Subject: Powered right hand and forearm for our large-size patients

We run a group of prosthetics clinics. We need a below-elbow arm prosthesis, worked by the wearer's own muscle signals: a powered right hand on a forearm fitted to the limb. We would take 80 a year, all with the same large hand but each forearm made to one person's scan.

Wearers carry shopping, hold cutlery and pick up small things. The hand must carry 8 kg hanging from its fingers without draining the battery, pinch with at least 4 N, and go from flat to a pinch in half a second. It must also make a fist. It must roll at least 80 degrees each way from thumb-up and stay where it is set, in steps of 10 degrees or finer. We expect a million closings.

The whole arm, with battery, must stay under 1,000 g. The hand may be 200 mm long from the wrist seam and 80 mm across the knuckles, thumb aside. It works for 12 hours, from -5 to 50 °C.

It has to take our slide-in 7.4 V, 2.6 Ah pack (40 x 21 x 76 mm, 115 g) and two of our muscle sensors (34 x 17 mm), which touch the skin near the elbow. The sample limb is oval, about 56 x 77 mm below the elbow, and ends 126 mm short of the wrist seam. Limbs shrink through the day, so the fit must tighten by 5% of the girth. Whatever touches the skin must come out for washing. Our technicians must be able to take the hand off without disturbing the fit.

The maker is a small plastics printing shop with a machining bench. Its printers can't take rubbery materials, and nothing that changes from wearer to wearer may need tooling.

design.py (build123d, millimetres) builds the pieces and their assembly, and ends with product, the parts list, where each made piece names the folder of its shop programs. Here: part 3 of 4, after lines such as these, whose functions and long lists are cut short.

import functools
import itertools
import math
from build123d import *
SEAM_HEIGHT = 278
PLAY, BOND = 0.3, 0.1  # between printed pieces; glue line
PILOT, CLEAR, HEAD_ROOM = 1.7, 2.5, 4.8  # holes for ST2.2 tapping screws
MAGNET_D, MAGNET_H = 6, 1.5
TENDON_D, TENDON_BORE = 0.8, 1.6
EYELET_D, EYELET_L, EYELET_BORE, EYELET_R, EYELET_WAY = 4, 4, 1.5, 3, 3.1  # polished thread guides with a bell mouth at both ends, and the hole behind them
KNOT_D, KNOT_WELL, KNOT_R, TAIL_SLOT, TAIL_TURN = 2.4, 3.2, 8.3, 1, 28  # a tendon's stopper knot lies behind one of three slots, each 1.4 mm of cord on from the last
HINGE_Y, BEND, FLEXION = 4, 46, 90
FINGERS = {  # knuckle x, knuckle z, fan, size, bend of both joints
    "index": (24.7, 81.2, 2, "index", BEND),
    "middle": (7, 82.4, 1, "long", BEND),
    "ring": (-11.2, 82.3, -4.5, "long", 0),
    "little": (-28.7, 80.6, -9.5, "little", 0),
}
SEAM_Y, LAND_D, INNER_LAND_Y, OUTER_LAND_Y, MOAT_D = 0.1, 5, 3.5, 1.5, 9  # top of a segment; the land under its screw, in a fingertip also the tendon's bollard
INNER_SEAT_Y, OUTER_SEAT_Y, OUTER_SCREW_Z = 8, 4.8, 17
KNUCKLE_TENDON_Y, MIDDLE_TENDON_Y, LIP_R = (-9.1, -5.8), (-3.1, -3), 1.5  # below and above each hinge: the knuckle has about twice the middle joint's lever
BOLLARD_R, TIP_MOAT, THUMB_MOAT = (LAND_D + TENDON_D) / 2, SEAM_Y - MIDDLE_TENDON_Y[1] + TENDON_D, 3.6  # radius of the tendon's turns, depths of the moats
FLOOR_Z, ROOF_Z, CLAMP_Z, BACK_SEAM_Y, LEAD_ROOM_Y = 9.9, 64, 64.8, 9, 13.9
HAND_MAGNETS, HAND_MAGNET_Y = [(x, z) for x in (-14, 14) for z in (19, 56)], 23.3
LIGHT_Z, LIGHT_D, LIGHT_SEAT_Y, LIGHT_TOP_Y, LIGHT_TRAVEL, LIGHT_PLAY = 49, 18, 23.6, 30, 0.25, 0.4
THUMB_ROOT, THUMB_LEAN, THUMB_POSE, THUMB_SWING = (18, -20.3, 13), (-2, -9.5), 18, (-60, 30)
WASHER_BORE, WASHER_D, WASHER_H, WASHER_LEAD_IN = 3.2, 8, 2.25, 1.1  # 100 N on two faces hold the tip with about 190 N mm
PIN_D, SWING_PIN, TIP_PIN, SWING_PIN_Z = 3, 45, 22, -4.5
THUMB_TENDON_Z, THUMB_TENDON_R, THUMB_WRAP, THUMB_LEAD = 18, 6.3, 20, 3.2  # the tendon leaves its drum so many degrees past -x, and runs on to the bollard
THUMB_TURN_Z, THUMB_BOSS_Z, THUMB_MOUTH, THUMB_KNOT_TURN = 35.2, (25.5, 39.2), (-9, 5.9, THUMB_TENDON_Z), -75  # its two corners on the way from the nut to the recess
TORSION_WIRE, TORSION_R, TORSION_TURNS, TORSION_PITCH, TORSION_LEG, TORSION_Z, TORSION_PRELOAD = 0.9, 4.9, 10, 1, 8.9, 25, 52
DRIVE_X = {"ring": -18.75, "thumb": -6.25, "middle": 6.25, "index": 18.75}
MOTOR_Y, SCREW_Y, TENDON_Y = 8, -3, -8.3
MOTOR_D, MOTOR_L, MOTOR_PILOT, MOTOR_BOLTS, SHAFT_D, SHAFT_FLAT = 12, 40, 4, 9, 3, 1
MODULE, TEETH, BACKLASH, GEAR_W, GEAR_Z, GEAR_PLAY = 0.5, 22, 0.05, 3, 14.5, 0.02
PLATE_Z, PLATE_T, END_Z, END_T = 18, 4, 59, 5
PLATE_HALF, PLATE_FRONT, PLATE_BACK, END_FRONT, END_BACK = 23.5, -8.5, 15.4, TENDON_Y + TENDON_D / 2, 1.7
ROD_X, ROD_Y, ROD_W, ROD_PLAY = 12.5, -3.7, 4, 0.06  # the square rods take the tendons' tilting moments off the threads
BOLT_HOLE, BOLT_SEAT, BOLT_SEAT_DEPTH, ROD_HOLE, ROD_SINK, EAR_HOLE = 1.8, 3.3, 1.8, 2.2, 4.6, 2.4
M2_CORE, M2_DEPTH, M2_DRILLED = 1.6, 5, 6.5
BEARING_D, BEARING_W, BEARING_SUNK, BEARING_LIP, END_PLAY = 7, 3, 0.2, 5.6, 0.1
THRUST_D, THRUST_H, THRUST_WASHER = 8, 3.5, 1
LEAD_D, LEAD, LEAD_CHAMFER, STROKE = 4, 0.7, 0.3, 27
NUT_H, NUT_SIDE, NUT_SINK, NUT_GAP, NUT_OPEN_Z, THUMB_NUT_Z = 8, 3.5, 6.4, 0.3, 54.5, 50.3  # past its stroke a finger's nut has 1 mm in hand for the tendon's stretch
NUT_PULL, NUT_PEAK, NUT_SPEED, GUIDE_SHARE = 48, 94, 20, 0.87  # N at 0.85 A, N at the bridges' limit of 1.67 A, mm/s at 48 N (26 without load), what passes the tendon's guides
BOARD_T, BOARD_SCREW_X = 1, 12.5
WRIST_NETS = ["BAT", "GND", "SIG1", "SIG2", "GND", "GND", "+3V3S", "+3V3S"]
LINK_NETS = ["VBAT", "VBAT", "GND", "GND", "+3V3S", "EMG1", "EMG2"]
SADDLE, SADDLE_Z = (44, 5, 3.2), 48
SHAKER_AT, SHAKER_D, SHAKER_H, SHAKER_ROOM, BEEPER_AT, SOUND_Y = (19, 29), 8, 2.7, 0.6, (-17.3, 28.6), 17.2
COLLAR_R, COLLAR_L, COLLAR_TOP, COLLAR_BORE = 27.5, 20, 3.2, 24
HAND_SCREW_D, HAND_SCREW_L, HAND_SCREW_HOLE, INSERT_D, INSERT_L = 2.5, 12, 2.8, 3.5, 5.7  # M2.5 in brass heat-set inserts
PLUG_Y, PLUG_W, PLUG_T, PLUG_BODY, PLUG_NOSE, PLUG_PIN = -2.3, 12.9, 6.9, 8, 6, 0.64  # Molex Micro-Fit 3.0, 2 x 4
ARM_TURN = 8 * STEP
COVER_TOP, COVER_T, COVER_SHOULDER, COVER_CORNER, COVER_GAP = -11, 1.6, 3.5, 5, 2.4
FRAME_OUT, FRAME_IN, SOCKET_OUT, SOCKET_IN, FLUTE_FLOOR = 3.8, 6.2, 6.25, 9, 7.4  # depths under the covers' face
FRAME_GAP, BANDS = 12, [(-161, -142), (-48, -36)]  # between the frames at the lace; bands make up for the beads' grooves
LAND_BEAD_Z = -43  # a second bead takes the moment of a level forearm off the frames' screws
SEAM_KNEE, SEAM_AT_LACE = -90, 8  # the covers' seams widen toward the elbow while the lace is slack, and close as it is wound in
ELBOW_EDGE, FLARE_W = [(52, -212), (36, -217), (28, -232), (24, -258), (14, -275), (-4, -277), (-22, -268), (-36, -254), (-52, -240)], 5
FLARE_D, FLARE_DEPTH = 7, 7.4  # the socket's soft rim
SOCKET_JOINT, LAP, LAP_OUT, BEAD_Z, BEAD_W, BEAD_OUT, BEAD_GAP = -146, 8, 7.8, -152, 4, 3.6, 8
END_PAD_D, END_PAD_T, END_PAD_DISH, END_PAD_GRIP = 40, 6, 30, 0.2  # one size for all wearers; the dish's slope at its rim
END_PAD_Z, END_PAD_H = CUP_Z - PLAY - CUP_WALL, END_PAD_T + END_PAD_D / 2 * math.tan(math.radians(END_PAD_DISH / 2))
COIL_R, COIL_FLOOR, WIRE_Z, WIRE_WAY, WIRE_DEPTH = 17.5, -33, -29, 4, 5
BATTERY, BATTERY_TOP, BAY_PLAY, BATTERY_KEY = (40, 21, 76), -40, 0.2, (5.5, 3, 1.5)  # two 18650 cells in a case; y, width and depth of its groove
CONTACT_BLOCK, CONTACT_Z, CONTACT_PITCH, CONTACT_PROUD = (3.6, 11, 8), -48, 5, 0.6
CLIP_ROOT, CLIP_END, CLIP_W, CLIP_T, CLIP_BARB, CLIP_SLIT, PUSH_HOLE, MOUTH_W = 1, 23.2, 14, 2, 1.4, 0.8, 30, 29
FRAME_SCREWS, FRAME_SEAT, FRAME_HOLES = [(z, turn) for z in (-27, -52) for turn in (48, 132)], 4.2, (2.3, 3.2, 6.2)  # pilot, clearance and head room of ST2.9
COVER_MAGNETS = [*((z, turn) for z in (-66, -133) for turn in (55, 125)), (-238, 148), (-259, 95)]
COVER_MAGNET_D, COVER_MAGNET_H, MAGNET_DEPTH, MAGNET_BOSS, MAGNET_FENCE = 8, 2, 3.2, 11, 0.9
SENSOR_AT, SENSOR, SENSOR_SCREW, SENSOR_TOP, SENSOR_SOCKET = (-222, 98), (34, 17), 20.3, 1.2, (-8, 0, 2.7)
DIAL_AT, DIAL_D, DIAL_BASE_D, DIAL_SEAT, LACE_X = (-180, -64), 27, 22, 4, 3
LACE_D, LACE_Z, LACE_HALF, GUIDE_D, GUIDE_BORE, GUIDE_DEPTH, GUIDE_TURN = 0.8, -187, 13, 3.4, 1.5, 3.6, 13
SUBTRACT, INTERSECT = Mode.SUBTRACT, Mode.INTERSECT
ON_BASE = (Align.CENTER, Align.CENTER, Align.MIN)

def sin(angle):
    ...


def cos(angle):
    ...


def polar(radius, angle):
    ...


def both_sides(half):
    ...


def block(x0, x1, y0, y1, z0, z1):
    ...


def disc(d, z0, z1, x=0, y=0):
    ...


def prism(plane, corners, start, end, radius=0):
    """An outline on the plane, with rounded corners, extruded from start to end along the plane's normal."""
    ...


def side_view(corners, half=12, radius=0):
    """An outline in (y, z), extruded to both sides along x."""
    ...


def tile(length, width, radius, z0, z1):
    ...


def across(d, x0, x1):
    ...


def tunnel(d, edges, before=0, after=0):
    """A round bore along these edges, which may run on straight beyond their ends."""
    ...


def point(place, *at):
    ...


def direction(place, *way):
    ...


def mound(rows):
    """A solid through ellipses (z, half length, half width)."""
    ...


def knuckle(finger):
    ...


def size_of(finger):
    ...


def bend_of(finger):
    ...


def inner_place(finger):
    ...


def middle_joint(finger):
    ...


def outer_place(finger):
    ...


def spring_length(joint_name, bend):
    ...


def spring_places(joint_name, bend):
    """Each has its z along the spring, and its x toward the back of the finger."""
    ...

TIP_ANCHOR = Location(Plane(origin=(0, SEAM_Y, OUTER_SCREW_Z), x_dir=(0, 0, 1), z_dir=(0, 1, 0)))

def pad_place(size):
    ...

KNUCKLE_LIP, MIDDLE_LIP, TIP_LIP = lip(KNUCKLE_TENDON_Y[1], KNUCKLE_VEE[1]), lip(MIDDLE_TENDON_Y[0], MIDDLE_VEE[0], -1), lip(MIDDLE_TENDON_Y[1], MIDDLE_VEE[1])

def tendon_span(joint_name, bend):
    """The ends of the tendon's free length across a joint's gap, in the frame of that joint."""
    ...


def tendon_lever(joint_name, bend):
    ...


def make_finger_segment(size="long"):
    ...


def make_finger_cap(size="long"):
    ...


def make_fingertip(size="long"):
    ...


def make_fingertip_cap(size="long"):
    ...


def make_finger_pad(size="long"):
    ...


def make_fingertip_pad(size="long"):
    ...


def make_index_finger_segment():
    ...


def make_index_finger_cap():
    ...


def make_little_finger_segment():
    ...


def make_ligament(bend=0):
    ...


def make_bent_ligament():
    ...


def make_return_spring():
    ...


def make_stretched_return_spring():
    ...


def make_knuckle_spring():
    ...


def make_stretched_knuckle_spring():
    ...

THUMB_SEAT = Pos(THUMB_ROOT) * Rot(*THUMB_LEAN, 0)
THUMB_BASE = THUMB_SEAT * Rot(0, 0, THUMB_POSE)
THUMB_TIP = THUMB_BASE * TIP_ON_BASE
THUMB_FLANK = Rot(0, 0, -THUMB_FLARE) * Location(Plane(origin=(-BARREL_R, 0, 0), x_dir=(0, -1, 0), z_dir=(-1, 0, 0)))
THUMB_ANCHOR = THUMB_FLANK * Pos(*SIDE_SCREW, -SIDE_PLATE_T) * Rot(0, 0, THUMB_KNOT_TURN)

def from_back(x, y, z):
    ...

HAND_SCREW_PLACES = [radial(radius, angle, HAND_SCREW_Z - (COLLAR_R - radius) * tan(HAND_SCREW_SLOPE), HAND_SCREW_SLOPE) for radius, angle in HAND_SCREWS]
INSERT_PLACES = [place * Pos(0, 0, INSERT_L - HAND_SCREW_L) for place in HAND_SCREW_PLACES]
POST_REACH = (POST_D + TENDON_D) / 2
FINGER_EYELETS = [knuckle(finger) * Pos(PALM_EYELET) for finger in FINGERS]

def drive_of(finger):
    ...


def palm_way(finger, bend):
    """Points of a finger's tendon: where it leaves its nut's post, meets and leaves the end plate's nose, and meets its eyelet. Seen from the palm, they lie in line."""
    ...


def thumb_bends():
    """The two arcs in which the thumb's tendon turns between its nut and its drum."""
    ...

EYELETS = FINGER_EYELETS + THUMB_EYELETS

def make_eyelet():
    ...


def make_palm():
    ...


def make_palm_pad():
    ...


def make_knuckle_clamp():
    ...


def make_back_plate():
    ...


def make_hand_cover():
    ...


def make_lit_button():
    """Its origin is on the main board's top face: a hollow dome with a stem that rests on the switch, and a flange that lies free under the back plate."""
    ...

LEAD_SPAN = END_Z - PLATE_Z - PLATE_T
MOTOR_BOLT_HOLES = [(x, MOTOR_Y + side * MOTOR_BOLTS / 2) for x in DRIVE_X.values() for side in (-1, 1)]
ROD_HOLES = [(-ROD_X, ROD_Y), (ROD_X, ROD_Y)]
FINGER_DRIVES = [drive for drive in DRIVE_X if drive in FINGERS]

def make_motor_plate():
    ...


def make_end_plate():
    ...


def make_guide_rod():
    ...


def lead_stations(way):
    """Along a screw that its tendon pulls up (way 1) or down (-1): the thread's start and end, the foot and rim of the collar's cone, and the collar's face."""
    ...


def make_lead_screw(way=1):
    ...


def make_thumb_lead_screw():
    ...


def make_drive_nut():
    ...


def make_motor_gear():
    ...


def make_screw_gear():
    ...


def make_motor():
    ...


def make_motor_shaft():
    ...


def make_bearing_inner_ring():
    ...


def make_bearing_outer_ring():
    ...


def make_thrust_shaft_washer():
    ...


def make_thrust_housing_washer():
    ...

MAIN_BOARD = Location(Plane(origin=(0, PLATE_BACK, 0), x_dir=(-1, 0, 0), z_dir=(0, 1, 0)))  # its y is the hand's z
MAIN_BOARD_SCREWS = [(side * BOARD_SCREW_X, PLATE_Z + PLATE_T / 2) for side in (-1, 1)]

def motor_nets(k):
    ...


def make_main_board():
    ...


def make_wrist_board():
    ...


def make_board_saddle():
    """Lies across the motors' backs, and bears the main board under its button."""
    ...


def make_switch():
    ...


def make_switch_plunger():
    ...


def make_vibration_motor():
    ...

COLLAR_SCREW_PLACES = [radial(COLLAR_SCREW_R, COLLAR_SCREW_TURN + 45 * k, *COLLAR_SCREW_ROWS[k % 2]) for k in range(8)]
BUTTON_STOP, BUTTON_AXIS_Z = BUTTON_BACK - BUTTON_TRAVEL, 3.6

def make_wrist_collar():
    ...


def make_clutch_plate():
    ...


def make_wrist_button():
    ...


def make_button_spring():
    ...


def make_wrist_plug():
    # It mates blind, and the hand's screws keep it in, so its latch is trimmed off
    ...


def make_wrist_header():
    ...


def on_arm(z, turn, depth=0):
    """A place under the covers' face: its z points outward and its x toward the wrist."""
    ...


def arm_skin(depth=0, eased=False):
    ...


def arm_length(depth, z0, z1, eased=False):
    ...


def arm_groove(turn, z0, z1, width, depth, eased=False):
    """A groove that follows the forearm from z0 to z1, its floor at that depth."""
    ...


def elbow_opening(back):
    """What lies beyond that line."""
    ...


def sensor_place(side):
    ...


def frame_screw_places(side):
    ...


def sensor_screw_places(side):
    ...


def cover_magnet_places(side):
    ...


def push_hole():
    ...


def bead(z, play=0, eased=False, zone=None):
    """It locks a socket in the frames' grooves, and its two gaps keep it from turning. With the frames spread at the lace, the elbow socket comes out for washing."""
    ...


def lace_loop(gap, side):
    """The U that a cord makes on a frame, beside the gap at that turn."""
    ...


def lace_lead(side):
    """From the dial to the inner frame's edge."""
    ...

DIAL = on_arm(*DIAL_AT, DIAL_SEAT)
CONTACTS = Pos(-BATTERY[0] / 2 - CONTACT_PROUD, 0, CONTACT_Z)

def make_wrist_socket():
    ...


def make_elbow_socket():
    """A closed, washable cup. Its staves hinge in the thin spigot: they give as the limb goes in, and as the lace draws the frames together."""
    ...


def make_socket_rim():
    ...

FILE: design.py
def make_end_pad():
    """Soft silicone under the limb's end: a push of 100 N on the hand spreads to 0.08 MPa. Its origin is on its flat back."""
    r = (END_PAD_D + END_PAD_GRIP) / 2
    with BuildPart() as pad:
        with BuildSketch(Plane.XZ):
            with BuildLine():
                Polyline((0, END_PAD_T), (0, 0), (r - 1, 0), (r, 1), (r, END_PAD_H))
                TangentArc((0, END_PAD_T), (r, END_PAD_H), tangent=(1, 0))
            make_face()
        revolve(axis=Axis.Z)
    return pad.part


def lattice():
    """Triangular openings in rows on both sides of the wire's groove, clear of screws, magnets and dial."""
    holes = []
    for k in range(5):
        z, way = -82 - 8.5 * k, 1 - 2 * (k % 2)
        for turn in (70, 110):  # the edges stay whole: they bear the load of a level forearm
            holes.append(on_arm(z, turn) * prism(Plane.XY, [(-5.5, -4.5 * way), (5.5, -4.5 * way), (0, 4.5 * way)], -9, 0))
    for k in range(7):
        z, way = -170 - 8.5 * k, 1 - 2 * (k % 2)
        for turn in (135, 156) if z < LACE_Z - LACE_HALF - 8 else (135,):
            holes.append(on_arm(z, turn) * prism(Plane.XY, [(-5.5, -4.5 * way), (5.5, -4.5 * way), (0, 4.5 * way)], -9, 0))
    return holes


@functools.cache
def frame_shell():
    """What both frames share, on the +y side."""
    _, clear, head = FRAME_HOLES
    with BuildPart() as frame:
        add(arm_skin(FRAME_OUT))
        add([arm_length(COVER_T + PLAY, *ends) for ends in BANDS])
        add(side_view([(2, -COLLAR_L - PLAY), (2, -131), (FRAME_GAP / 2, -141), (FRAME_GAP / 2, -300), (70, -300), (70, -COLLAR_L - PLAY)], 70), mode=INTERSECT)
        add([place * tile(MAGNET_BOSS + 5, MAGNET_BOSS, 3, -3, MAGNET_FENCE) for place in cover_magnet_places(1)])
        add([sensor_place(1) * tile(2 * SENSOR_SCREW + 7, SENSOR[1] + 4, 9, -8, 0), tunnel(GUIDE_D, [lace_loop(180, -1)])])
        add([arm_skin(FRAME_IN), elbow_opening(FLARE_D + PLAY)], mode=SUBTRACT)
        add([bead(z, BOND) for z in (BEAD_Z, LAND_BEAD_Z)], mode=SUBTRACT)
        add([arm_groove(90, SENSOR_AT[0] + 12, -COLLAR_L, WIRE_WAY - 0.8, WIRE_DEPTH), tunnel(GUIDE_BORE, [lace_loop(180, -1)], 3, 3)], mode=SUBTRACT)
        add([block(-WIRE_WAY / 2, WIRE_WAY / 2, 0, 50, COIL_FLOOR - 2, 0), push_hole(),
             prism(Plane.YZ, both_sides([(MOUTH_W / 2, BATTERY_TOP - BATTERY[2] - 1), (MOUTH_W / 2, BATTERY_TOP + 1)]), 0, 50, 3),
             sensor_place(1) * tile(SENSOR[0] + 2 * PLAY, SENSOR[1] + 2 * PLAY, 4.3, -15, 1)], mode=SUBTRACT)
        add([*lattice(), *(place * disc(head, 0, 5).fuse(disc(clear, -3, 0)) for place in frame_screw_places(1)),
             *(place * disc(PILOT, -9, 0) for place in sensor_screw_places(1))], mode=SUBTRACT)
        # Each of the cover's magnet bosses sinks between two fences
        seat = tile(MAGNET_BOSS + 2 * PLAY, MAGNET_BOSS + 7, 5, 0, 2).fuse(disc(COVER_MAGNET_D + PLAY, -COVER_MAGNET_H, 0))
        add([place * seat for place in cover_magnet_places(1)], mode=SUBTRACT)
    return frame.part


def make_outer_frame():
    with BuildPart() as frame:
        add(frame_shell())
        add(tunnel(GUIDE_D, [lace_loop(0, 1)]))
        add(tunnel(GUIDE_BORE, [lace_loop(0, 1)], 3, 3), mode=SUBTRACT)
    return frame.part


def make_inner_frame():
    with BuildPart() as frame:
        add(frame_shell().mirror(Plane.XZ))
        add((DIAL * disc(DIAL_BASE_D + 3, -5, 1.5)).cut(arm_skin(FRAME_OUT + 1)))
        add(DIAL * disc(DIAL_BASE_D + PLAY, 0, 5), mode=SUBTRACT)
        add([DIAL * block(side * (LACE_X - 1.2), side * (LACE_X + 1.6), -15, -9.5, -0.6, 5) for side in (-1, 1)], mode=SUBTRACT)  # ports for the lace
        add([tunnel(GUIDE_D, [lace_lead(side)]) for side in (-1, 1)])
        add([tunnel(GUIDE_BORE, [lace_lead(side)], 3, 3) for side in (-1, 1)], mode=SUBTRACT)
    return frame.part


def blister(depth):
    """The swelling of a cover over its sensor, or a body that lies so far inside it."""
    cone = mound([(-12 - 0.6 * depth, 41 - 0.6 * depth, 24 - 0.8 * depth), (6 - depth, 27 - depth / 2, 13.5 - depth / 2)])
    return sensor_place(1) * cone.fillet(7 - depth, cone.faces().sort_by(Axis.Z)[-1].edges())


def seam_edge(z):
    """The y of a cover's edge below the seam's knee."""
    return (COVER_GAP + (SEAM_AT_LACE - COVER_GAP) * (z - SEAM_KNEE) / (LACE_Z - SEAM_KNEE)) / 2


@functools.cache
def make_outer_cover():
    with BuildPart() as cover:
        add(arm_length(0, -300, COVER_TOP))
        fillet(cover.edges().group_by(Axis.Z)[-1], COVER_SHOULDER)
        with BuildSketch(Plane.YZ) as half:
            Polygon((COVER_GAP / 2, COVER_TOP + 0.1), (COVER_GAP / 2, SEAM_KNEE), (seam_edge(-300), -300), (70, -300), (70, COVER_TOP + 0.1), align=None)
            fillet(half.vertices().group_by(Axis.Y)[-1], COVER_CORNER)
        extrude(amount=70, both=True, mode=INTERSECT)
        add(blister(0))
        add(arm_length(COVER_T, -300, COVER_TOP - COVER_SHOULDER), mode=SUBTRACT)
        add(blister(COVER_T), mode=SUBTRACT)
        add([disc(2 * (COLLAR_R + PLAY), -COLLAR_L, 0), elbow_opening(FLARE_W)], mode=SUBTRACT)
        for side in (-1, 1):  # round corners where the seams meet the elbow's edge
            corner = min((at for at in cover.vertices() if side * at.X > 0 and at.Y < seam_edge(-300)), key=lambda at: at.Z)
            centre = Pos(0, corner.Y + COVER_CORNER - PLAY, corner.Z + COVER_CORNER - PLAY)
            add(centre * block(0, side * 70, -10, 0, -10, 0).cut(across(2 * COVER_CORNER, -70, 70)), mode=SUBTRACT)
        add([place * disc(MAGNET_BOSS, 0, MAGNET_DEPTH - 1) for place in cover_magnet_places(1)])
        add([place * disc(COVER_MAGNET_D + PLAY, 0, COVER_MAGNET_H) for place in cover_magnet_places(1)], mode=SUBTRACT)
    return cover.part


def make_inner_cover():
    with BuildPart() as cover:
        add(make_outer_cover().mirror(Plane.XZ))
        add(Pos(0, 2.5, 0) * DIAL * disc(DIAL_D + 3.5, -6, 15), mode=SUBTRACT)
    return cover.part


def make_battery():
    key_y, key_w, key_h = BATTERY_KEY
    with BuildPart() as battery:
        Box(*BATTERY, align=(Align.CENTER, Align.CENTER, Align.MAX))
        fillet(battery.edges().filter_by(Axis.Z).group_by(Axis.X)[0], 3)
        add(Pos(0, key_y) * tile(BATTERY[0], key_w, 0, -key_h, 0), mode=SUBTRACT)
    return battery.part


def make_battery_contacts():
    """Its origin is on the housing's face. The two leaves are drawn as the battery presses them in."""
    with BuildPart() as contacts:
        Box(*CONTACT_BLOCK, align=(Align.MAX, Align.CENTER, Align.CENTER))
        with GridLocations(0, CONTACT_PITCH, 1, 2):
            add(prism(Plane.XZ, [(0, -3), (CONTACT_PROUD, -1), (CONTACT_PROUD, 0), (0, 3)], -1, 1))
    return contacts.part


def make_muscle_sensor():
    with BuildPart() as sensor:
        add(tile(*SENSOR, 4, -9, SENSOR_TOP))
        add(tile(2 * SENSOR_SCREW + 6, 6, 2.9, 0, SENSOR_TOP))
        add(Pos(SENSOR_SOCKET) * block(-4.3, 0, -2.5, 2.5, -2, 1.4).cut(block(-2.7, 0, -2.05, 2.05, -1.1, 1)))  # JST SH socket, 3 pins
        with GridLocations(11, 0, 3, 1):
            add(tile(6, 12, 2, -10, -9))  # skin contacts
        with GridLocations(2 * SENSOR_SCREW, 0, 2, 1):
            Hole(CLEAR / 2)
    return sensor.part


def make_dial_base():
    with BuildPart() as base:
        add([disc(DIAL_BASE_D, 0, 2.6), disc(10, 2.6, 7)])
    return base.part


def make_dial_knob():
    with BuildPart() as knob:
        with Locations((0, 0, 2.7)):
            Cone(DIAL_D / 2, DIAL_D / 2 - 2, 6, align=ON_BASE)
        fillet(knob.edges().group_by(Axis.Z)[-1], 1.5)
        add([disc(10.1, 2, 7.05), *(disc(2, 2, 10, *polar(DIAL_D / 2 + 0.1, 15 * k + 7)) for k in range(24))], mode=SUBTRACT)
    return knob.part


# ---------------------------------------------------------------- Standard parts

def turned(profile, recess=None):
    """A screw from its (radius, z) outline, with a cross recess or a hexagon socket of that size."""
    top = profile[-1][1]
    with BuildPart() as screw:
        with BuildSketch(Plane.XZ):
            Polygon((0, profile[0][1]), *profile, (0, top), align=None)
        revolve(axis=Axis.Z)
        with BuildSketch(Plane.XY.offset(top)):
            if recess:
                RegularPolygon(recess / 2, 6, major_radius=False)
            else:
                Rectangle(2.2, 0.5)
                Rectangle(0.5, 2.2)
        extrude(amount=-0.8, mode=SUBTRACT)
    return screw.part


def tapping_screw(length):
    return turned([(0.2, -length), (1.1, 1.76 - length), (1.1, 0), (2.1, 0), (2.1, 1.06), (1.4, 1.83)])


def make_frame_screw():
    return turned([(0.3, -9.5), (1.45, -7.18), (1.45, 0), (2.75, 0), (2.75, 1.39), (1.8, 2.41)])


def cap_screw(d, length, head, key=1.5):
    return turned([(d / 2, -length), (d / 2, 0), (head / 2, 0), (head / 2, d)], key)


def make_insert():
    with BuildPart() as insert:
        add(disc(INSERT_D, -INSERT_L, 0))
        Hole(HAND_SCREW_D / 2)
    return insert.part


def dowel(d, length):
    with BuildPart() as pin:
        Cylinder(d / 2, length, align=ON_BASE)
        chamfer(pin.edges().filter_by(GeomType.CIRCLE), 0.2)
    return pin.part


# ---------------------------------------------------------------- Places in the product

HAND = Pos(0, 0, SEAM_HEIGHT)
FOREARM = HAND * Rot(0, 0, ARM_TURN)
LONG_FINGERS = [finger for finger in FINGERS if finger != "little"]
BENT_FINGERS, STRAIGHT_FINGERS = ([finger for finger in FINGERS if bend_of(finger) == bend] for bend in (BEND, 0))
JOINT_PLACES = {"knuckle": knuckle, "middle": middle_joint}
FINGER_JOINTS = [(finger, name, place(finger)) for finger in FINGERS for name, place in JOINT_PLACES.items()]
NUT_RATE = {drive: math.radians(THUMB_TENDON_R) if drive == "thumb" else STROKE / FLEXION for drive in DRIVE_X}  # mm a degree
MOTOR_Z = PLATE_Z + PLATE_T
EYELET_COPIES = [f"Tendon eyelet-{k + 1}" for k in range(len(EYELETS))]
MAGNET_HOLDERS = [(f"{name} {piece}", side, way) for piece, way in (("frame", 1), ("cover", -1)) for name, side in (("Outer", 1), ("Inner", -1))]
HOOK_SHARES = {"index": 2.4, "middle": 2.8, "ring": 1.7, "little": 1.1}  # kg of the rated 8 on each finger, under a handle
UP, DOWN, FRONT, BACK = (0, 0, 1), (0, 0, -1), (0, -1, 0), (0, 1, 0)
OVER = Rot(180, 0, 0)

def nut_place(drive):
    x = DRIVE_X[drive]
    z = THUMB_NUT_Z if drive == "thumb" else NUT_OPEN_Z - NUT_RATE[drive] * bend_of(drive)
    return HAND * Pos(x, SCREW_Y, z) * Rot(0, 0 if math.copysign(ROD_X, x) > x else 180, 0)


def springs_at(joint_name, fingers):
    return [HAND * JOINT_PLACES[joint_name](finger) * place for finger in fingers for place in spring_places(joint_name, bend_of(finger))]


def motor_place(x, z):
    return HAND * Pos(x, MOTOR_Y, z) * Rot(0, 0, -90)


def screw_place(x, z):
    return HAND * Pos(x, SCREW_Y, z) * Rot(0, 0, 90 + 180 / TEETH)


def thrust_place(drive):
    """On the collar's face, with z the way that the tendon pulls."""
    return screw_place(DRIVE_X[drive], MOTOR_Z + THRUST_H) * OVER if drive == "thumb" else screw_place(DRIVE_X[drive], END_Z)


def copies(piece, *numbers):
    return [f"{piece}-{number}" for number in numbers]


def finger_copies(finger):
    """The names of one finger's pieces. The ligaments are those of the knuckle and of the middle joint."""
    k = list(FINGERS).index(finger)
    names = {kind: f"{kind.capitalize()}-{k + 1}" if finger in LONG_FINGERS else f"Little {kind}-1" for kind in ("finger pad", "fingertip", "fingertip cap", "fingertip pad")}
    for kind in ("finger segment", "finger cap"):
        names[kind] = f"{kind.capitalize()}-{k}" if size_of(finger) == "long" else f"{finger.capitalize()} {kind}-1"
    pair = (2 * (k % 2) + 1, 2 * (k % 2) + 2)
    names["ligaments"] = copies("Bent ligament" if bend_of(finger) else "Ligament", *pair)
    names["knuckle springs"] = copies("Stretched knuckle spring" if bend_of(finger) else "Knuckle spring", *pair)
    names["middle springs"] = copies("Stretched return spring" if bend_of(finger) else "Return spring", k % 2 + 1)
    names["springs"] = names["knuckle springs"] + names["middle springs"]
    names["screws"] = [f"Finger screw-{k + 1}", f"Fingertip screw-{k + 1}"]
    return names


def drive_copy(piece, drive):
    if piece == "Lead screw":
        return f"{piece}-{FINGER_DRIVES.index(drive) + 1}" if drive in FINGERS else "Thumb lead screw-1"
    return f"{piece}-{list(DRIVE_X).index(drive) + 1}"


# ---------------------------------------------------------------- Bodies, joints, tendons and springs

def joint(name, kind, on, moves, place, axis, **more):
    return {"name": name, "type": kind, "on": on, "moves": moves, "at": place.position, "axis": direction(place, *axis), **more}


def finger_bodies(finger):
    n = finger_copies(finger)
    return {f"{finger} finger": [n["finger segment"], n["finger cap"], n["finger pad"], n["screws"][0], n["ligaments"][1], *n["springs"]],
            f"{finger} fingertip": [n["fingertip"], n["fingertip cap"], n["fingertip pad"], n["screws"][1]]}


def drive_bodies(drive):
    bodies = {"nut": ["Drive nut"], "screw": ["Lead screw", "Screw gear", "Bearing inner ring", "Thrust shaft washer"], "rotor": ["Motor shaft", "Motor gear"]}
    return {f"{drive} {body}": [drive_copy(piece, drive) for piece in names] for body, names in bodies.items()}


def finger_joints(finger):
    ligaments, travel = finger_copies(finger)["ligaments"], [-bend_of(finger), FLEXION - bend_of(finger)]
    return [joint(f"{finger} knuckle", "hinge", "hand", f"{finger} finger", HAND * knuckle(finger), (1, 0, 0), range=travel, flexes=ligaments[0]),
            joint(f"{finger} second joint", "hinge", f"{finger} finger", f"{finger} fingertip", HAND * middle_joint(finger), (1, 0, 0), range=travel, flexes=ligaments[1])]


def driven_joint(drive):
    return "thumb swing" if drive == "thumb" else f"{drive} knuckle"


def drive_joints(drive):
    x, travel = DRIVE_X[drive], THUMB_SWING if drive == "thumb" else (-bend_of(drive), FLEXION - bend_of(drive))
    return [joint(f"{drive} nut", "slide", "hand", f"{drive} nut", Pos(nut_place(drive).position), UP if drive == "thumb" else DOWN, range=[NUT_RATE[drive] * end for end in travel]),
            joint(f"{drive} screw", "hinge", "hand", f"{drive} screw", screw_place(x, MOTOR_Z), UP),
            joint(f"{drive} rotor", "hinge", "hand", f"{drive} rotor", motor_place(x, MOTOR_Z), UP)]


def drive_couples(drive):
    return [{"follows": f"{drive} nut", "drive": driven_joint(drive), "ratio": NUT_RATE[drive], "cable": True},
            {"follows": f"{drive} screw", "drive": f"{drive} nut", "ratio": (-360 if drive == "thumb" else 360) / LEAD,
             "between": [drive_copy("Lead screw", drive), drive_copy("Drive nut", drive)]},
            {"follows": f"{drive} rotor", "drive": f"{drive} screw", "ratio": -1, "between": [drive_copy("Motor gear", drive), drive_copy("Screw gear", drive)]}]


def drive_rating(drive):
    """The nut's pull on the tendon's mean lever at this one joint, less the guides' friction. Ring and little knuckle get half of the ring drive each.
    The return springs are loads on this: the thumb's takes 0.04 N m when opposed, which leaves 5.4 N at its pad."""
    lever = THUMB_TENDON_R if drive == "thumb" else sum(tendon_lever("knuckle", bend) for bend in range(FLEXION)) / FLEXION
    rated, peak = (round(pull * GUIDE_SHARE * lever / 1000, 2) for pull in (NUT_PULL, NUT_PEAK))
    return {"joint": driven_joint(drive), "by": [drive_copy("Motor", drive), drive_copy("Motor shaft", drive)],
            "rated": rated, "peak": peak, "speed": round(NUT_SPEED / NUT_RATE[drive])}


def passing(body, place, at, way):
    return [body, point(place, *at), direction(place, *way).normalized()]


def along(body, place, edges, shares=(0, 0.5)):
    """Points of a cord that follows these edges."""
    return [passing(body, place, edge @ share, edge % share) for edge, share in (*itertools.product(edges, shares), (edges[-1], 1))]


def post_of(drive):
    return point(nut_place(drive), 0, TENDON_Y - SCREW_Y, 0)


def from_post(finger):
    """A tendon's start on its nut's post, and its way over the end plate's nose to its eyelet. The halves of the shared tendon meet under their post."""
    drive, (a, b, c, d) = drive_of(finger), palm_way(finger, bend_of(finger))
    body, centre, way = f"{drive} nut", post_of(drive), (b - a).normalized()
    start = [[body, centre + way * POST_REACH, way]]
    if drive == "ring":
        side = math.copysign(1, way.X)
        start = [[body, centre - Vector(0, 0, POST_REACH), (side, 0, 0)], [body, centre + way.rotate(Axis.Y, 90 * side) * POST_REACH, way]]
    return [*start, *(passing("hand", HAND, at, heading) for at, heading in ((b, way), (c, d - c), (d, d - c)))]


def to_knot(body, place, depth, meets):
    """From the angle at which a tendon meets its bollard, up two turns and out through the middle slot to its knot."""
    leaves = 720 - math.degrees(math.acos(2 * BOLLARD_R / MOAT_D))
    turns = [(meets + (leaves - meets) * k / 12, TENDON_D - depth + 2.3 * TENDON_D * k / 12) for k in range(13)]
    return [*(passing(body, place, (*polar(BOLLARD_R, turn), z), polar(1, turn + 90)) for turn, z in turns),
            *(passing(body, place, (r, 0, z), (1, 0, 0)) for r, z in ((MOAT_D / 2 + TAIL_SLOT / 2, turns[-1][1] - PLAY), (KNOT_R, KNOT_D / 2 + PLAY - depth)))]


def finger_tendon(finger):
    """It lies taut across the joints' gaps, and runs over the lips of segment and tip to the bollard."""
    inner, outer, bend, back = f"{finger} finger", f"{finger} fingertip", bend_of(finger), Vector(0, LIP_R + TENDON_D / 2, 0)
    (a, b), (c, d) = tendon_span("knuckle", bend), tendon_span("middle", bend)
    over_lips = [(inner, inner_place, KNUCKLE_LIP + back, UP), (inner, middle_joint, MIDDLE_LIP + back, UP), (outer, outer_place, TIP_LIP + back, UP)] * bool(bend)
    way = [("hand", knuckle, a, b - a), (inner, knuckle, b, b - a), *over_lips[:2], (inner, middle_joint, c, d - c), (outer, middle_joint, d, d - c), *over_lips[2:]]
    meets = math.degrees(math.acos(BOLLARD_R / (OUTER_SCREW_Z - TIP_LIP.Z))) - 180
    return {"d": TENDON_D, "finish": "white cord", "through": [*from_post(finger), *(passing(body, HAND * place(finger), at, heading) for body, place, at, heading in way),
                                                               *to_knot(outer, HAND * outer_place(finger) * TIP_ANCHOR, TIP_MOAT, meets)]}


def thumb_tendon():
    in_eyelets = [passing("hand", HAND, arc @ end, arc % end) for arc in thumb_bends() for end in (0, 1)]
    on_drum = [passing("thumb", HAND * THUMB_BASE * Rot(0, 0, turn), (-THUMB_TENDON_R, -run, THUMB_TENDON_Z), FRONT) for turn, run in ((0, 0), (THUMB_WRAP, 0), (THUMB_WRAP, THUMB_LEAD))]
    return {"d": TENDON_D, "finish": "white cord", "through": [["thumb nut", post_of("thumb") - Vector(0, 0, POST_REACH), DOWN], *in_eyelets, *on_drum,
                                                               *to_knot("thumb", HAND * THUMB_BASE * THUMB_ANCHOR, THUMB_MOAT, -90 - THUMB_KNOT_TURN)]}


def cord(*guides):
    """Through these guides in turn. Each is a line, and whether the cord follows it backward."""
    points = []
    for guide, backward in guides:
        through = along("forearm", FOREARM, [guide], (0, 0.2, 0.4, 0.6, 0.8))
        points += [[body, at, -way] for body, at, way in reversed(through)] if backward else through
    return points


def lace():
    """From the dial through its guides, across the gap between the frames, and back."""
    first, last = (passing("forearm", FOREARM * DIAL, (side * LACE_X, 0.3 - DIAL_BASE_D / 2, 0.8), (0, -side, -0.3 * side)) for side in (1, -1))
    return {"d": LACE_D, "finish": "black cord", "through": [first, *cord((lace_lead(1), False), (lace_loop(0, 1), False), (lace_lead(-1), True)), last]}


def back_tie():
    """A loop, spliced to length at the fitting, that ties the frames across their other gap."""
    through = cord((lace_loop(180, -1), False), (lace_loop(180, 1), True))
    return {"d": LACE_D, "finish": "black cord", "through": [*through, through[0]]}


def finger_springs(finger):
    return [{"copy": copy, "from": [f"{finger} finger", place.position], "to": [body, point(place, 0, 0, spring_length(name, bend_of(finger)))]}
            for name, body in (("knuckle", "hand"), ("middle", f"{finger} fingertip"))
            for copy, place in zip(finger_copies(finger)[f"{name} springs"], springs_at(name, [finger]))]


# ---------------------------------------------------------------- Wiring

def lead_end(place, at, out, row, **more):
    return {**more, "at": point(place, *at), "out": direction(place, *out), "row": direction(place, *row)}


def motor_lead(k):
    x, colours = list(DRIVE_X.values())[k - 1], ("red", "white", "black", "orange", "yellow", "blue")
    return {"name": f"Motor lead {k}", "after": "@main board",
            "ends": {"motor": lead_end(HAND, (x, MOTOR_Y + MOTOR_D / 2, MOTOR_Z + MOTOR_L - 2), BACK, (1, 0, 0), on=f"Motor-{k}", by="lead", pitch=0.75),
                     "board": {"board": "Main board-1", "ref": f"J{k + 1}", "amps": 2, "mm2": 0.08,  # Pico-Clasp, gold contacts for AWG28 to 32
                               "keyed": "each socket lies next to its own motor's short lead"}},
            "runs": [["motor", 12, "board"]],
            "wires": [[net, f"motor.{pin}", f"board.{pin}", f"AWG{28 if pin < 3 else 30} PTFE {colour}", 0.85 if pin < 3 else 0.01]
                      for pin, (net, colour) in enumerate(zip(motor_nets(k), colours), 1)]}


def wrist_link():
    colours = ("red", "red", "black", "black", "orange", "yellow", "blue")
    return {"name": "Wrist link", "after": "@wrist board",
            "ends": {"wrist": {"board": "Wrist board-1", "ref": "J2", "out": UP}, "main": {"board": "Main board-1", "ref": "J1", "after": "@main board"}},
            "runs": [{"via": ["wrist", 10, "main"], "cover": "bonded"}],
            "wires": [[net, f"wrist.{pin}", f"main.{pin}", f"AWG26 PTFE {colour}", 0.9 if pin < 5 else 0.01]
                      for pin, (net, colour) in enumerate(zip(LINK_NETS, colours), 1)]}


def forearm_harness():
    """From the wrist plug through a coil that takes up the wrist's turn, to the battery's contacts, and along the frames to both sensors."""
    def spot(x, y, z):
        return point(FOREARM, x, y, z)

    ends = {"wrist": lead_end(HAND, (0, PLUG_Y, -PLUG_BODY), DOWN, (-1, 0, 0), board="Wrist board-1", ref="J1", drawn="Wrist plug-1", by="Micro-Fit 2x4",
                              fitted_in_place=True, after="@hand"),
            "battery": lead_end(FOREARM * CONTACTS, (-CONTACT_BLOCK[0] / 2, 0, CONTACT_BLOCK[2] / 2), UP, BACK, on="Battery contacts-1", by="lead", pitch=CONTACT_PITCH)}
    holds = {"bridge": {"tie": "Wrist socket-1", "at": spot(9, 0, WIRE_Z), "along": direction(FOREARM, -1, 0, 0)}}
    coil_way = [spot(*polar(r, turn), z) for r, turn, z in ((5, 110, -19), (12, 160, -21), (13, 215, -23), (13, 270, -25), (14, 325, -27.5))]
    runs = [["wrist", 75, *coil_way, "bridge"], ["bridge", 44, spot(-14, 0, WIRE_Z - 1.5), "battery"]]
    wires = [["BAT", "wrist.1", "battery.1", "AWG24 silicone red", 1.8], ["GND", "wrist.2", "battery.2", "AWG24 silicone black", 1.8]]
    for k, (side, name) in enumerate(((1, "outer"), (-1, "inner"))):
        ends[name] = lead_end(FOREARM * sensor_place(side), SENSOR_SOCKET, (1, 0, 0), BACK, on=f"Muscle sensor-{k + 1}", by="JST SH 3", after="Dial base-1")
        tapes = {f"{name} tape {n + 1}": FOREARM * on_arm(z, side * 90, WIRE_DEPTH - 1) for n, z in enumerate((-53, -112, -182))}
        holds |= {tape: {"by": "tape", "on": f"{name.capitalize()} frame-1", "at": place.position, "along": direction(place, -1, 0, 0), "after": "@inner frame"}
                  for tape, place in tapes.items()}
        first, second, third = tapes
        runs.append({"via": ["bridge", 59, spot(0, side * 20, WIRE_Z), first, 60, second, 71, third, 48, point(FOREARM * sensor_place(side), 17, side * 5, 2.3), name], "cover": "twisted"})
        wires += [[WRIST_NETS[first_pin + k - 1], f"wrist.{first_pin + k}", f"{name}.{pin}", f"AWG30 silicone {colour}", 0.01]
                  for pin, first_pin, colour in ((1, 7, "orange"), (2, 3, "yellow"), (3, 5, "black"))]
    return {"name": "Forearm", "after": "Battery contacts-1", "ends": ends, "holds": holds, "runs": runs, "wires": wires}


# ---------------------------------------------------------------- Order of assembly

def put(names, way=None, travel=30):
    return {"put": [names] if isinstance(names, str) else names, **({"from": way, "travel": travel} if way is not None else {})}


def one_by_one(piece, places, first=1, way=UP, travel=20):
    return [put(f"{piece}-{first + k}", direction(place, *way), travel) for k, place in enumerate(places)]


def actuator_steps():
    """Screws, nuts, rods and thrust bearings are greased as they go in."""
    four, upper, thrust = (1, 2, 3, 4), (5, 6, 7, 8), ("Thrust shaft washer", "Thrust housing washer")
    return [
        *({"group": f"{drive} screw", "steps": [put(drive_copy("Lead screw", drive)), put(drive_copy("Drive nut", drive), DOWN, 50)]} for drive in FINGER_DRIVES),
        {"group": "actuator block", "steps": [
            put("Motor plate-1"), *(put([f"Bearing outer ring-{k}", f"Bearing inner ring-{k}"], UP) for k in four),
            put(copies("Guide rod", 1, 2), UP), put(copies("Rod screw", 1, 2), DOWN),
            put([drive_copy(piece, "thumb") for piece in thrust], UP), put("Thumb lead screw-1", UP), put(drive_copy("Drive nut", "thumb"), UP),
            *(put(f"@{drive} screw", UP, 50) for drive in FINGER_DRIVES), *(put([drive_copy(piece, drive) for piece in thrust], UP) for drive in FINGER_DRIVES),
            put("End plate-1", UP), put(copies("Rod screw", 3, 4), UP),
            *(put([f"Motor-{k}", f"Motor shaft-{k}"], UP, 60) for k in four), put(copies("Motor screw", *four, *upper), DOWN),
            put(copies("Screw gear", *four), DOWN), put(copies("Motor gear", *four), DOWN)]}]


def finger_groups(finger):
    n, inner, outer = finger_copies(finger), inner_place(finger), outer_place(finger)
    return [{"group": f"{finger} segment", "steps": [put(n["finger segment"]), put(n["finger pad"], direction(inner, *FRONT))]},
            {"group": f"{finger} tip", "steps": [put(n["fingertip"]), put(n["fingertip pad"], direction(outer, 0, -1, 1))]},
            {"group": f"{finger} cap", "steps": [put(n["finger cap"]), put(n["springs"], direction(inner, *FRONT))]}]


def rolled_in(group, place):
    """Its rollers go into their cups with the joint bent a little further; as it straightens, its peg enters the ligament."""
    return {**put(group, direction(place, 0, -sin(20), cos(20)), 8), "turn": {"at": point(HAND * place, 0, 0, 0), "axis": direction(place, 1, 0, 0), "angle": 20}}


def finger_steps(finger):
    """The tendon is threaded, knotted, wound on its bollard and laid in the slot that leaves it just taut, before the tip's cap goes on.
    The springs come in their cap, and are hooked on the lugs with the joints bent."""
    n, inner, outer = finger_copies(finger), direction(inner_place(finger), *BACK), direction(outer_place(finger), *BACK)
    return [rolled_in(f"@{finger} segment", inner_place(finger)), put(n["ligaments"][1], inner), rolled_in(f"@{finger} tip", outer_place(finger)),
            put(n["fingertip cap"], outer), put(n["screws"][1], outer), put(f"@{finger} cap", inner), put(n["screws"][0], inner)]


def hand_steps():
    """The tendons go on their posts at the bench, and a wire loop draws their tails through the eyelets. They are kept taut as the actuator block goes in,
    and stay in front of the end plate all the way. The thumb's is anchored last."""
    outward, side, flank_side = direction(THUMB_SEAT, *FRONT), direction(THUMB_BASE, 1, 0, 0), direction(THUMB_BASE * THUMB_FLANK, *UP)
    return [
        {"group": "thumb base", "steps": [put("Thumb base-1"), put("Thumb side plate-1", flank_side), put("Short screw-1", flank_side), put("Thumb spring-1", direction(THUMB_BASE, *UP))]},
        {"group": "thumb tip", "steps": [put("Thumb tip-1"), put("Thumb pad-1", direction(THUMB_TIP, *BACK))]},
        {"group": "wrist board", "steps": [put("Wrist board-1"), put("Wrist header-1", DOWN)]},
        {"group": "main board", "steps": [put("Main board-1"), put(["Switch-1", "Switch plunger-1"], BACK), put("Vibration motor-1", BACK)]},
        {"group": "hand", "steps": [
            put("Palm-1"), *one_by_one("Tendon eyelet", FINGER_EYELETS),
            {"put": [EYELET_COPIES[-2]], "path": [direction(EYELETS[-2], 0, 0, 9), (0, 60, 0)]}, put(EYELET_COPIES[-1], direction(EYELETS[-1], *UP), 50),
            put("@thumb base", outward), put("Thumb pin-1", direction(THUMB_SEAT, *UP), 60), put("Palm pad-1", outward, 70),
            put("Disc spring stack-1", side), put("@thumb tip", direction(THUMB_TIP, *UP)), put("Thumb tip pin-1", side),
            {"put": ["@wrist board"], "path": [(0, 10, 0), (0, 0, 10), (0, 60, 0)]}, put(copies("Short screw", 2, 3), UP, 10),
            put("@actuator block", BACK, 50), put(copies("Medium screw", 1, 2, 3, 4), BACK),
            put([finger_copies(finger)["ligaments"][0] for finger in FINGERS], BACK), put("Knuckle clamp-1", BACK), put(copies("Long screw", 1, 2, 3), BACK),
            *(step for finger in FINGERS for step in finger_steps(finger)),
            put("Board saddle-1", BACK), put("@main board", BACK), put(copies("Board screw", 1, 2), BACK),
            put("Lit button-1", BACK), put("Back plate-1", BACK), put(copies("Medium screw", 5, 6, 7, 8), BACK), put(copies("Magnet", 1, 2, 3, 4), BACK)]}]


def forearm_steps():
    outside, sides = direction(FOREARM, *BACK), (1, -1)
    groups = [{"group": name.lower(), "steps": [
        put(f"{name}-1"), *one_by_one("Cover magnet", [FOREARM * place for place in cover_magnet_places(side)], 1 + k * len(COVER_MAGNETS), (0, 0, way), 8)]}
        for k, (name, side, way) in enumerate(MAGNET_HOLDERS)]
    return [
        *groups,
        {"group": "hand cover", "steps": [put("Hand cover-1"), put(copies("Magnet", 5, 6, 7, 8), FRONT)]},
        {"group": "clutch plate", "steps": [put("Clutch plate-1"), *one_by_one("Insert", INSERT_PLACES)]},
        # The spring goes into the button first, and is held back while both are lowered into the slot
        {"group": "wrist", "steps": [put("Wrist collar-1"), put("@clutch plate", DOWN), put("Wrist plug-1", UP), put("Wrist button-1", UP), put("Button spring-1", FRONT, 4)]},
        {"group": "elbow socket", "steps": [put("Elbow socket-1"), put("End pad-1", DOWN, 170), put("Socket rim-1", DOWN)]},
        put("Wrist socket-1"), put("Battery contacts-1", direction(FOREARM, 1, 0, 0), 60),
        put("@wrist", UP), *one_by_one("Short screw", [FOREARM * place for place in COLLAR_SCREW_PLACES], 4),
        put("@elbow socket", DOWN, 40), put("@outer frame", outside, 60), put("@inner frame", -outside, 60),
        *one_by_one("Frame screw", [FOREARM * place for side in sides for place in frame_screw_places(side)]),
        *one_by_one("Muscle sensor", [FOREARM * sensor_place(side) for side in sides]),
        *one_by_one("Short screw", [FOREARM * place for side in sides for place in sensor_screw_places(side)], 12),
        put(["Dial base-1", "Dial knob-1"], direction(FOREARM * DIAL, *UP)),
        put("@hand", UP), *one_by_one("Hand screw", HAND_SCREW_PLACES),
        put("Battery-1", direction(FOREARM, 1, 0, 0), 60),
        put("@outer cover", outside, 70), put("@inner cover", direction(FOREARM, *polar(1, -83), 0), 70), put("@hand cover", BACK)]


# ---------------------------------------------------------------- Pieces

BLACK = "#232426 plastic"
GRIP, STEEL = "#1c1d1e rubber", "stainless steel"


def thread(male, d, pitch, start, end):
    return {"male": male, "d": d, "pitch": pitch, "from": start, "to": end}


def lead_thread(way):
    return thread(True, LEAD_D, LEAD, *((0, 0, z) for z in lead_stations(way)[:2]))


def made(material, finish, *names, **more):
    return {name: {"folder": name.lower().replace(" ", "_"), "material": material, "finish": finish, **more} for name in names}


def knurled_pin(length):
    return {"bought": f"hinge pin {PIN_D} x {length} for plastics, knurled to {PIN_D + 0.2} over its last 3 mm", "material": "stainless steel 303", "finish": "blackened steel"}


def pieces():
    motor = {"bought": "coreless DC motor 12 mm, 7.4 V 4.5 W, 4 mN m at 0.85 A, with 6:1 gearhead, suppressor and magnetic encoder", "material": "steel", "finish": STEEL}
    switch = {"bought": "tactile switch KMR2, 4.2 x 2.8, 32 V 50 mA, 4 N", "material": "PA6", "finish": STEEL}
    dial = {"bought": "BOA lace winch with ratchet dial, 27 mm", "material": "PA6", "finish": "#141414 plastic"}
    thrust = {"bought": "thrust ball bearing F3-8M, 3 x 8 x 3.5, 930 N static", "material": "bearing steel 100Cr6", "finish": STEEL}
    return {
        **made("PA12", BLACK, "Palm", "Back plate", "Knuckle clamp", "Hand cover", "Thumb base", "Thumb side plate", "Thumb tip",
               "Index finger segment", "Index finger cap", "Finger segment", "Finger cap", "Fingertip", "Fingertip cap",
               "Little finger segment", "Little finger cap", "Little fingertip", "Little fingertip cap",
               "Board saddle", "Wrist collar", "Clutch plate", "Wrist button", "Outer frame", "Inner frame"),
        **made("PA12", BLACK, "Wrist socket", "Elbow socket"),
        **made("silicone", GRIP, "End pad"),  # 20 Shore A
        **made("PA12", "#2e3a9e paint", "Outer cover"),
        **made("PA12", "#e2ac0a paint", "Inner cover"),
        **made("resin", "#dfe9f5 plastic", "Lit button"),
        **made("rubber", GRIP, "Palm pad", "Thumb pad", "Finger pad", "Fingertip pad", "Little finger pad", "Little fingertip pad"),
        **made("fabric", "#2a2b2d rubber", "Ligament", "Bent ligament"),  # polyester fabric coated with urethane
        **made("spring steel", "zinc steel", "Return spring", "Stretched return spring", "Knuckle spring", "Stretched knuckle spring", "Thumb spring", "Button spring"),
        **made("FR4", "green", "Main board", "Wrist board"),
        **made("aluminium 6061-T6", "aluminium", "Motor plate", threads=[
            thread(False, 2, 0.4, (x, PLATE_BACK, PLATE_T / 2), (x, PLATE_BACK - M2_DEPTH, PLATE_T / 2)) for x, _ in MAIN_BOARD_SCREWS]),
        **made("acetal (POM)", "white plastic", "End plate", "Motor gear"),
        **made("brass C360", "brass", "Screw gear"),
        **made("brass C360", "brass", "Drive nut", threads=[thread(False, LEAD_D, LEAD, (0, 0, NUT_H / 2), (0, 0, -NUT_H / 2))]),
        **made("stainless steel 303", STEEL, "Lead screw", threads=[lead_thread(1)]),
        **made("stainless steel 303", STEEL, "Thumb lead screw", threads=[lead_thread(-1)]),
        **made("stainless steel 303", STEEL, "Guide rod", threads=[
            thread(False, 2, 0.4, (0, 0, 0), (0, 0, M2_DEPTH)), thread(False, 2, 0.4, (0, 0, LEAD_SPAN), (0, 0, LEAD_SPAN - M2_DEPTH))]),
        "Motor": {**motor, "grams": 20, "threads": [thread(False, 1.6, 0.35, (0, side * MOTOR_BOLTS / 2, 0), (0, side * MOTOR_BOLTS / 2, 3.6)) for side in (-1, 1)]},
        "Motor shaft": {**motor, "grams": 0.7},
        "Bearing inner ring": {"bought": "BEARING 683"},
        "Bearing outer ring": {"bought": "BEARING 683"},
        "Thrust shaft washer": thrust,
        "Thrust housing washer": thrust,
        "Tendon eyelet": {"bought": f"ceramic thread guide eyelet {EYELET_BORE} x {EYELET_D} x {EYELET_L}, black, polished, both mouths R{EYELET_R}",
                          "material": "ceramic", "finish": "black plastic", "grams": 0.14},
        "Socket rim": {"bought": f"EPDM edge trim, round {FLARE_D} mm, slit for a 3 mm wall, 30 Shore A, skin grade, cut to length", "material": "rubber", "finish": GRIP},
        "Switch": switch,
        "Switch plunger": switch,
        "Dial base": {**dial, "grams": 3},
        "Dial knob": {**dial, "grams": 4},
        "Vibration motor": {"bought": "coin vibration motor 8 x 2.7, 3 V 0.2 W, with solder tabs", "material": "steel", "finish": STEEL, "grams": 0.7},
        "Wrist header": {"bought": "Molex Micro-Fit 3.0 vertical header, 2 x 4, 5 A", "material": "PA6", "finish": "black plastic", "grams": 1.4},
        "Wrist plug": {"bought": "Molex Micro-Fit 3.0 plug, 2 x 4, 5 A", "material": "PA6", "finish": "black plastic", "grams": 1.4},
        "Battery": {"bought": "slide-in lithium-ion battery pack 7.4 V 2.6 Ah in a keyed hard case with contact pads, with protection circuit and thermistor",
                    "material": "ABS", "finish": "dark grey plastic", "grams": 115},
        "Battery contacts": {"bought": "battery connector with two gilt leaf contacts, 5 A, 10000 matings, with AWG24 leads", "material": "PA6", "finish": "black plastic", "grams": 0.8},
        "Muscle sensor": {"bought": "EMG muscle sensor 3.3 V 5 mA, three steel contacts, with a JST SH socket for its lead", "material": "ABS", "finish": "grey plastic", "grams": 10},
        "Short screw": {"bought": "TAPPING 2.2x6.5", "finish": "blackened steel"},
        "Medium screw": {"bought": "TAPPING 2.2x9.5", "finish": "blackened steel"},
        "Long screw": {"bought": "TAPPING 2.2x13", "finish": "blackened steel"},
        "Frame screw": {"bought": "TAPPING 2.9x9.5", "finish": "blackened steel"},
        "Fingertip screw": {"bought": "TAPPING 2.2x9.5", "finish": STEEL},
        "Finger screw": {"bought": "TAPPING 2.2x9.5", "finish": STEEL},
        "Motor screw": {"bought": "ISO4762 M1.6x5"},
        "Board screw": {"bought": "ISO4762 M2x5"},
        "Hand screw": {"bought": f"ISO4762 M{HAND_SCREW_D}x{HAND_SCREW_L}"},
        "Insert": {"bought": f"INSERT M{HAND_SCREW_D}x{INSERT_L}"},
        "Rod screw": {"bought": "ISO10642 M2x8"},
        "Thumb pin": knurled_pin(SWING_PIN),
        "Thumb tip pin": knurled_pin(TIP_PIN),
        "Disc spring stack": {"bought": f"six disc spring washers {WASHER_D} x {WASHER_BORE} x 0.3 in series, 3.3 free, 100 N at {WASHER_H} high", "material": "stainless spring steel 301", "finish": STEEL},
        "Magnet": {"bought": f"MAGNET {MAGNET_D}x{MAGNET_H}"},
        "Cover magnet": {"bought": f"MAGNET {COVER_MAGNET_D}x{COVER_MAGNET_H}"},
    }


def joins():
    out = [["Palm pad-1", "Palm-1", "glue"], ["Thumb pad-1", "Thumb tip-1", "glue"], ["Thumb pin-1", "Palm-1", "press"], ["Thumb tip pin-1", "Thumb tip-1", "press"],
           ["Wrist header-1", "Wrist board-1", "solder"], ["Switch-1", "Main board-1", "solder"], ["Vibration motor-1", "Main board-1", "glue"],
           ["Board saddle-1", "Main board-1", "glue"], ["Wrist plug-1", "Clutch plate-1", "glue"], ["Dial base-1", "Inner frame-1", "glue"],
           ["Battery-1", "Wrist socket-1", "snap"], ["Battery contacts-1", "Wrist socket-1", "glue"], ["End pad-1", "Elbow socket-1", "press"], ["Socket rim-1", "Elbow socket-1", "glue"],
           *([eyelet, "Palm-1", "glue"] for eyelet in EYELET_COPIES), *([insert, "Clutch plate-1", "press"] for insert in copies("Insert", 1, 2, 3))]
    for finger in FINGERS:
        n = finger_copies(finger)
        out += [[n["finger pad"], n["finger segment"], "glue"], [n["fingertip pad"], n["fingertip"], "glue"]]
    for drive in DRIVE_X:
        screw, inner, outer, wheel, pinion, shaft = (
            drive_copy(piece, drive) for piece in ("Lead screw", "Bearing inner ring", "Bearing outer ring", "Screw gear", "Motor gear", "Motor shaft"))
        out += [[outer, "Motor plate-1", "press"], [inner, screw, "press"],  # a light push fit, so that the thrust bearing takes the pull
                [wheel, screw, "glue"], [pinion, shaft, "press"]]  # flats carry the torque
    for piece, count, holders in (("Magnet", len(HAND_MAGNETS), ["Back plate", "Hand cover"]), ("Cover magnet", len(COVER_MAGNETS), [name for name, _, _ in MAGNET_HOLDERS])):
        pairs = count * len(holders) // 2
        out += [[f"{piece}-{k + 1}", f"{holders[k // count]}-1", "glue"] for k in range(2 * pairs)]
        out += [[*copies(piece, k + 1, k + 1 + pairs), "magnet"] for k in range(pairs)]
    return out


def grip(index, middle, ring, thumb, seconds):
    return {"move": {"index knuckle": index - BEND, "middle knuckle": middle - BEND, "ring knuckle": ring, "thumb swing": thumb}, "seconds": seconds}


if __name__ == "__main__":
    segment, cap, pad, tip, tip_cap, tip_pad = make_finger_segment(), make_finger_cap(), make_finger_pad(), make_fingertip(), make_fingertip_cap(), make_fingertip_pad()
    ligament, bent_ligament = make_ligament(), make_bent_ligament()
    spring, stretched_spring = make_return_spring(), make_stretched_return_spring()
    knuckle_spring, stretched_knuckle_spring = make_knuckle_spring(), make_stretched_knuckle_spring()
    motor, shaft, motor_gear, screw_gear, lead_screw, nut = make_motor(), make_motor_shaft(), make_motor_gear(), make_screw_gear(), make_lead_screw(), make_drive_nut()
    inner_ring, outer_ring, guide, sensor = make_bearing_inner_ring(), make_bearing_outer_ring(), make_guide_rod(), make_muscle_sensor()
    short_screw, medium_screw, long_screw = tapping_screw(6.5), tapping_screw(9.5), tapping_screw(13)
    motor_screw, board_screw, magnet = cap_screw(1.6, 5, 3), cap_screw(2, 5, 3.8), dowel(MAGNET_D, MAGNET_H)
    rod_screw = turned([(1, -8), (1, -1.24), (2.24, 0)], 1.3)
    row, light, torsion = DRIVE_X.values(), HAND * MAIN_BOARD * Pos(0, LIGHT_Z, BOARD_T), HAND * THUMB_BASE * Pos(0, 0, TORSION_Z)
    shaft_washer, housing_washer = make_thrust_shaft_washer(), make_thrust_housing_washer()
    frame_screw, cover_magnet = make_frame_screw(), dowel(COVER_MAGNET_D, COVER_MAGNET_H)
    eyelet, insert, hand_screw = make_eyelet(), make_insert(), cap_screw(HAND_SCREW_D, HAND_SCREW_L, 4.5, 2)

    assembly = Compound(children=[
        FOREARM * make_wrist_socket(),  # Wrist socket-1
        FOREARM * make_elbow_socket(),  # Elbow socket-1
        FOREARM * Pos(0, 0, END_PAD_Z) * OVER * make_end_pad(),  # End pad-1
        FOREARM * make_socket_rim(),  # Socket rim-1
        FOREARM * make_outer_frame(),  # Outer frame-1
        FOREARM * make_inner_frame(),  # Inner frame-1
        FOREARM * make_outer_cover(),  # Outer cover-1
        FOREARM * make_inner_cover(),  # Inner cover-1
        FOREARM * Pos(0, 0, BATTERY_TOP) * make_battery(),  # Battery-1
        FOREARM * CONTACTS * make_battery_contacts(),  # Battery contacts-1
        *[FOREARM * sensor_place(side) * sensor for side in (1, -1)],  # Muscle sensor
        FOREARM * DIAL * make_dial_base(),  # Dial base-1
        FOREARM * DIAL * make_dial_knob(),  # Dial knob-1
        FOREARM * make_wrist_collar(),  # Wrist collar-1
        HAND * make_clutch_plate(),  # Clutch plate-1
        HAND * make_wrist_button(),  # Wrist button-1
        HAND * from_back(0, BUTTON_STOP, BUTTON_AXIS_Z) * make_button_spring(),  # Button spring-1
        HAND * Pos(0, PLUG_Y, 0) * make_wrist_plug(),  # Wrist plug-1
        HAND * Pos(0, PLUG_Y, 0) * make_wrist_header(),  # Wrist header-1
        HAND * Pos(0, 0, FLOOR_Z) * make_wrist_board(),  # Wrist board-1

        HAND * make_palm(),  # Palm-1
        HAND * make_palm_pad(),  # Palm pad-1
        HAND * make_knuckle_clamp(),  # Knuckle clamp-1
        HAND * make_back_plate(),  # Back plate-1
        HAND * make_hand_cover(),  # Hand cover-1
        HAND * MAIN_BOARD * make_main_board(),  # Main board-1
        HAND * MAIN_BOARD * Pos(0, SADDLE_Z, 0) * make_board_saddle(),  # Board saddle-1
        HAND * MAIN_BOARD * Pos(*SHAKER_AT, BOARD_T) * make_vibration_motor(),  # Vibration motor-1
        *[HAND * MAIN_BOARD * Pos(x, y, BOARD_T) * board_screw for x, y in MAIN_BOARD_SCREWS],  # Board screw
        light * make_switch(),  # Switch-1
        light * make_switch_plunger(),  # Switch plunger-1
        light * make_lit_button(),  # Lit button-1
        HAND * Pos(0, 0, PLATE_Z) * make_motor_plate(),  # Motor plate-1
        HAND * Pos(0, 0, END_Z) * make_end_plate(),  # End plate-1
        *[HAND * Pos(x, y, MOTOR_Z) * guide for x, y in ROD_HOLES],  # Guide rod
        *[HAND * Pos(x, y, 0) * end * rod_screw for end in (Pos(0, 0, PLATE_Z) * OVER, Pos(0, 0, END_Z + END_T)) for x, y in ROD_HOLES],  # Rod screw
        *[HAND * Pos(x, MOTOR_Y, MOTOR_Z) * motor for x in row],  # Motor
        *[motor_place(x, MOTOR_Z) * shaft for x in row],  # Motor shaft
        *[HAND * Pos(x, y, PLATE_Z + BOLT_SEAT_DEPTH) * OVER * motor_screw for x, y in MOTOR_BOLT_HOLES],  # Motor screw
        *[motor_place(x, GEAR_Z) * motor_gear for x in row],  # Motor gear
        *[screw_place(x, GEAR_Z) * screw_gear for x in row],  # Screw gear
        *[screw_place(DRIVE_X[drive], MOTOR_Z) * lead_screw for drive in FINGER_DRIVES],  # Lead screw
        screw_place(DRIVE_X["thumb"], MOTOR_Z) * make_thumb_lead_screw(),  # Thumb lead screw-1
        *[screw_place(x, MOTOR_Z - BEARING_SUNK - BEARING_W) * inner_ring for x in row],  # Bearing inner ring
        *[screw_place(x, MOTOR_Z - BEARING_SUNK - BEARING_W) * outer_ring for x in row],  # Bearing outer ring
        *[thrust_place(drive) * shaft_washer for drive in DRIVE_X],  # Thrust shaft washer
        *[thrust_place(drive) * Pos(0, 0, THRUST_H - THRUST_WASHER) * housing_washer for drive in DRIVE_X],  # Thrust housing washer
        *[nut_place(drive) * nut for drive in DRIVE_X],  # Drive nut
        *[HAND * place * eyelet for place in EYELETS],  # Tendon eyelet
        HAND * inner_place("index") * make_index_finger_segment(),  # Index finger segment-1
        HAND * inner_place("index") * make_index_finger_cap(),  # Index finger cap-1
        *[HAND * inner_place(finger) * segment for finger in ("middle", "ring")],  # Finger segment
        *[HAND * inner_place(finger) * cap for finger in ("middle", "ring")],  # Finger cap
        *[HAND * inner_place(finger) * pad_place(size_of(finger)) * pad for finger in LONG_FINGERS],  # Finger pad
        *[HAND * outer_place(finger) * tip for finger in LONG_FINGERS],  # Fingertip
        *[HAND * outer_place(finger) * tip_cap for finger in LONG_FINGERS],  # Fingertip cap
        *[HAND * outer_place(finger) * tip_pad for finger in LONG_FINGERS],  # Fingertip pad
        HAND * inner_place("little") * make_little_finger_segment(),  # Little finger segment-1
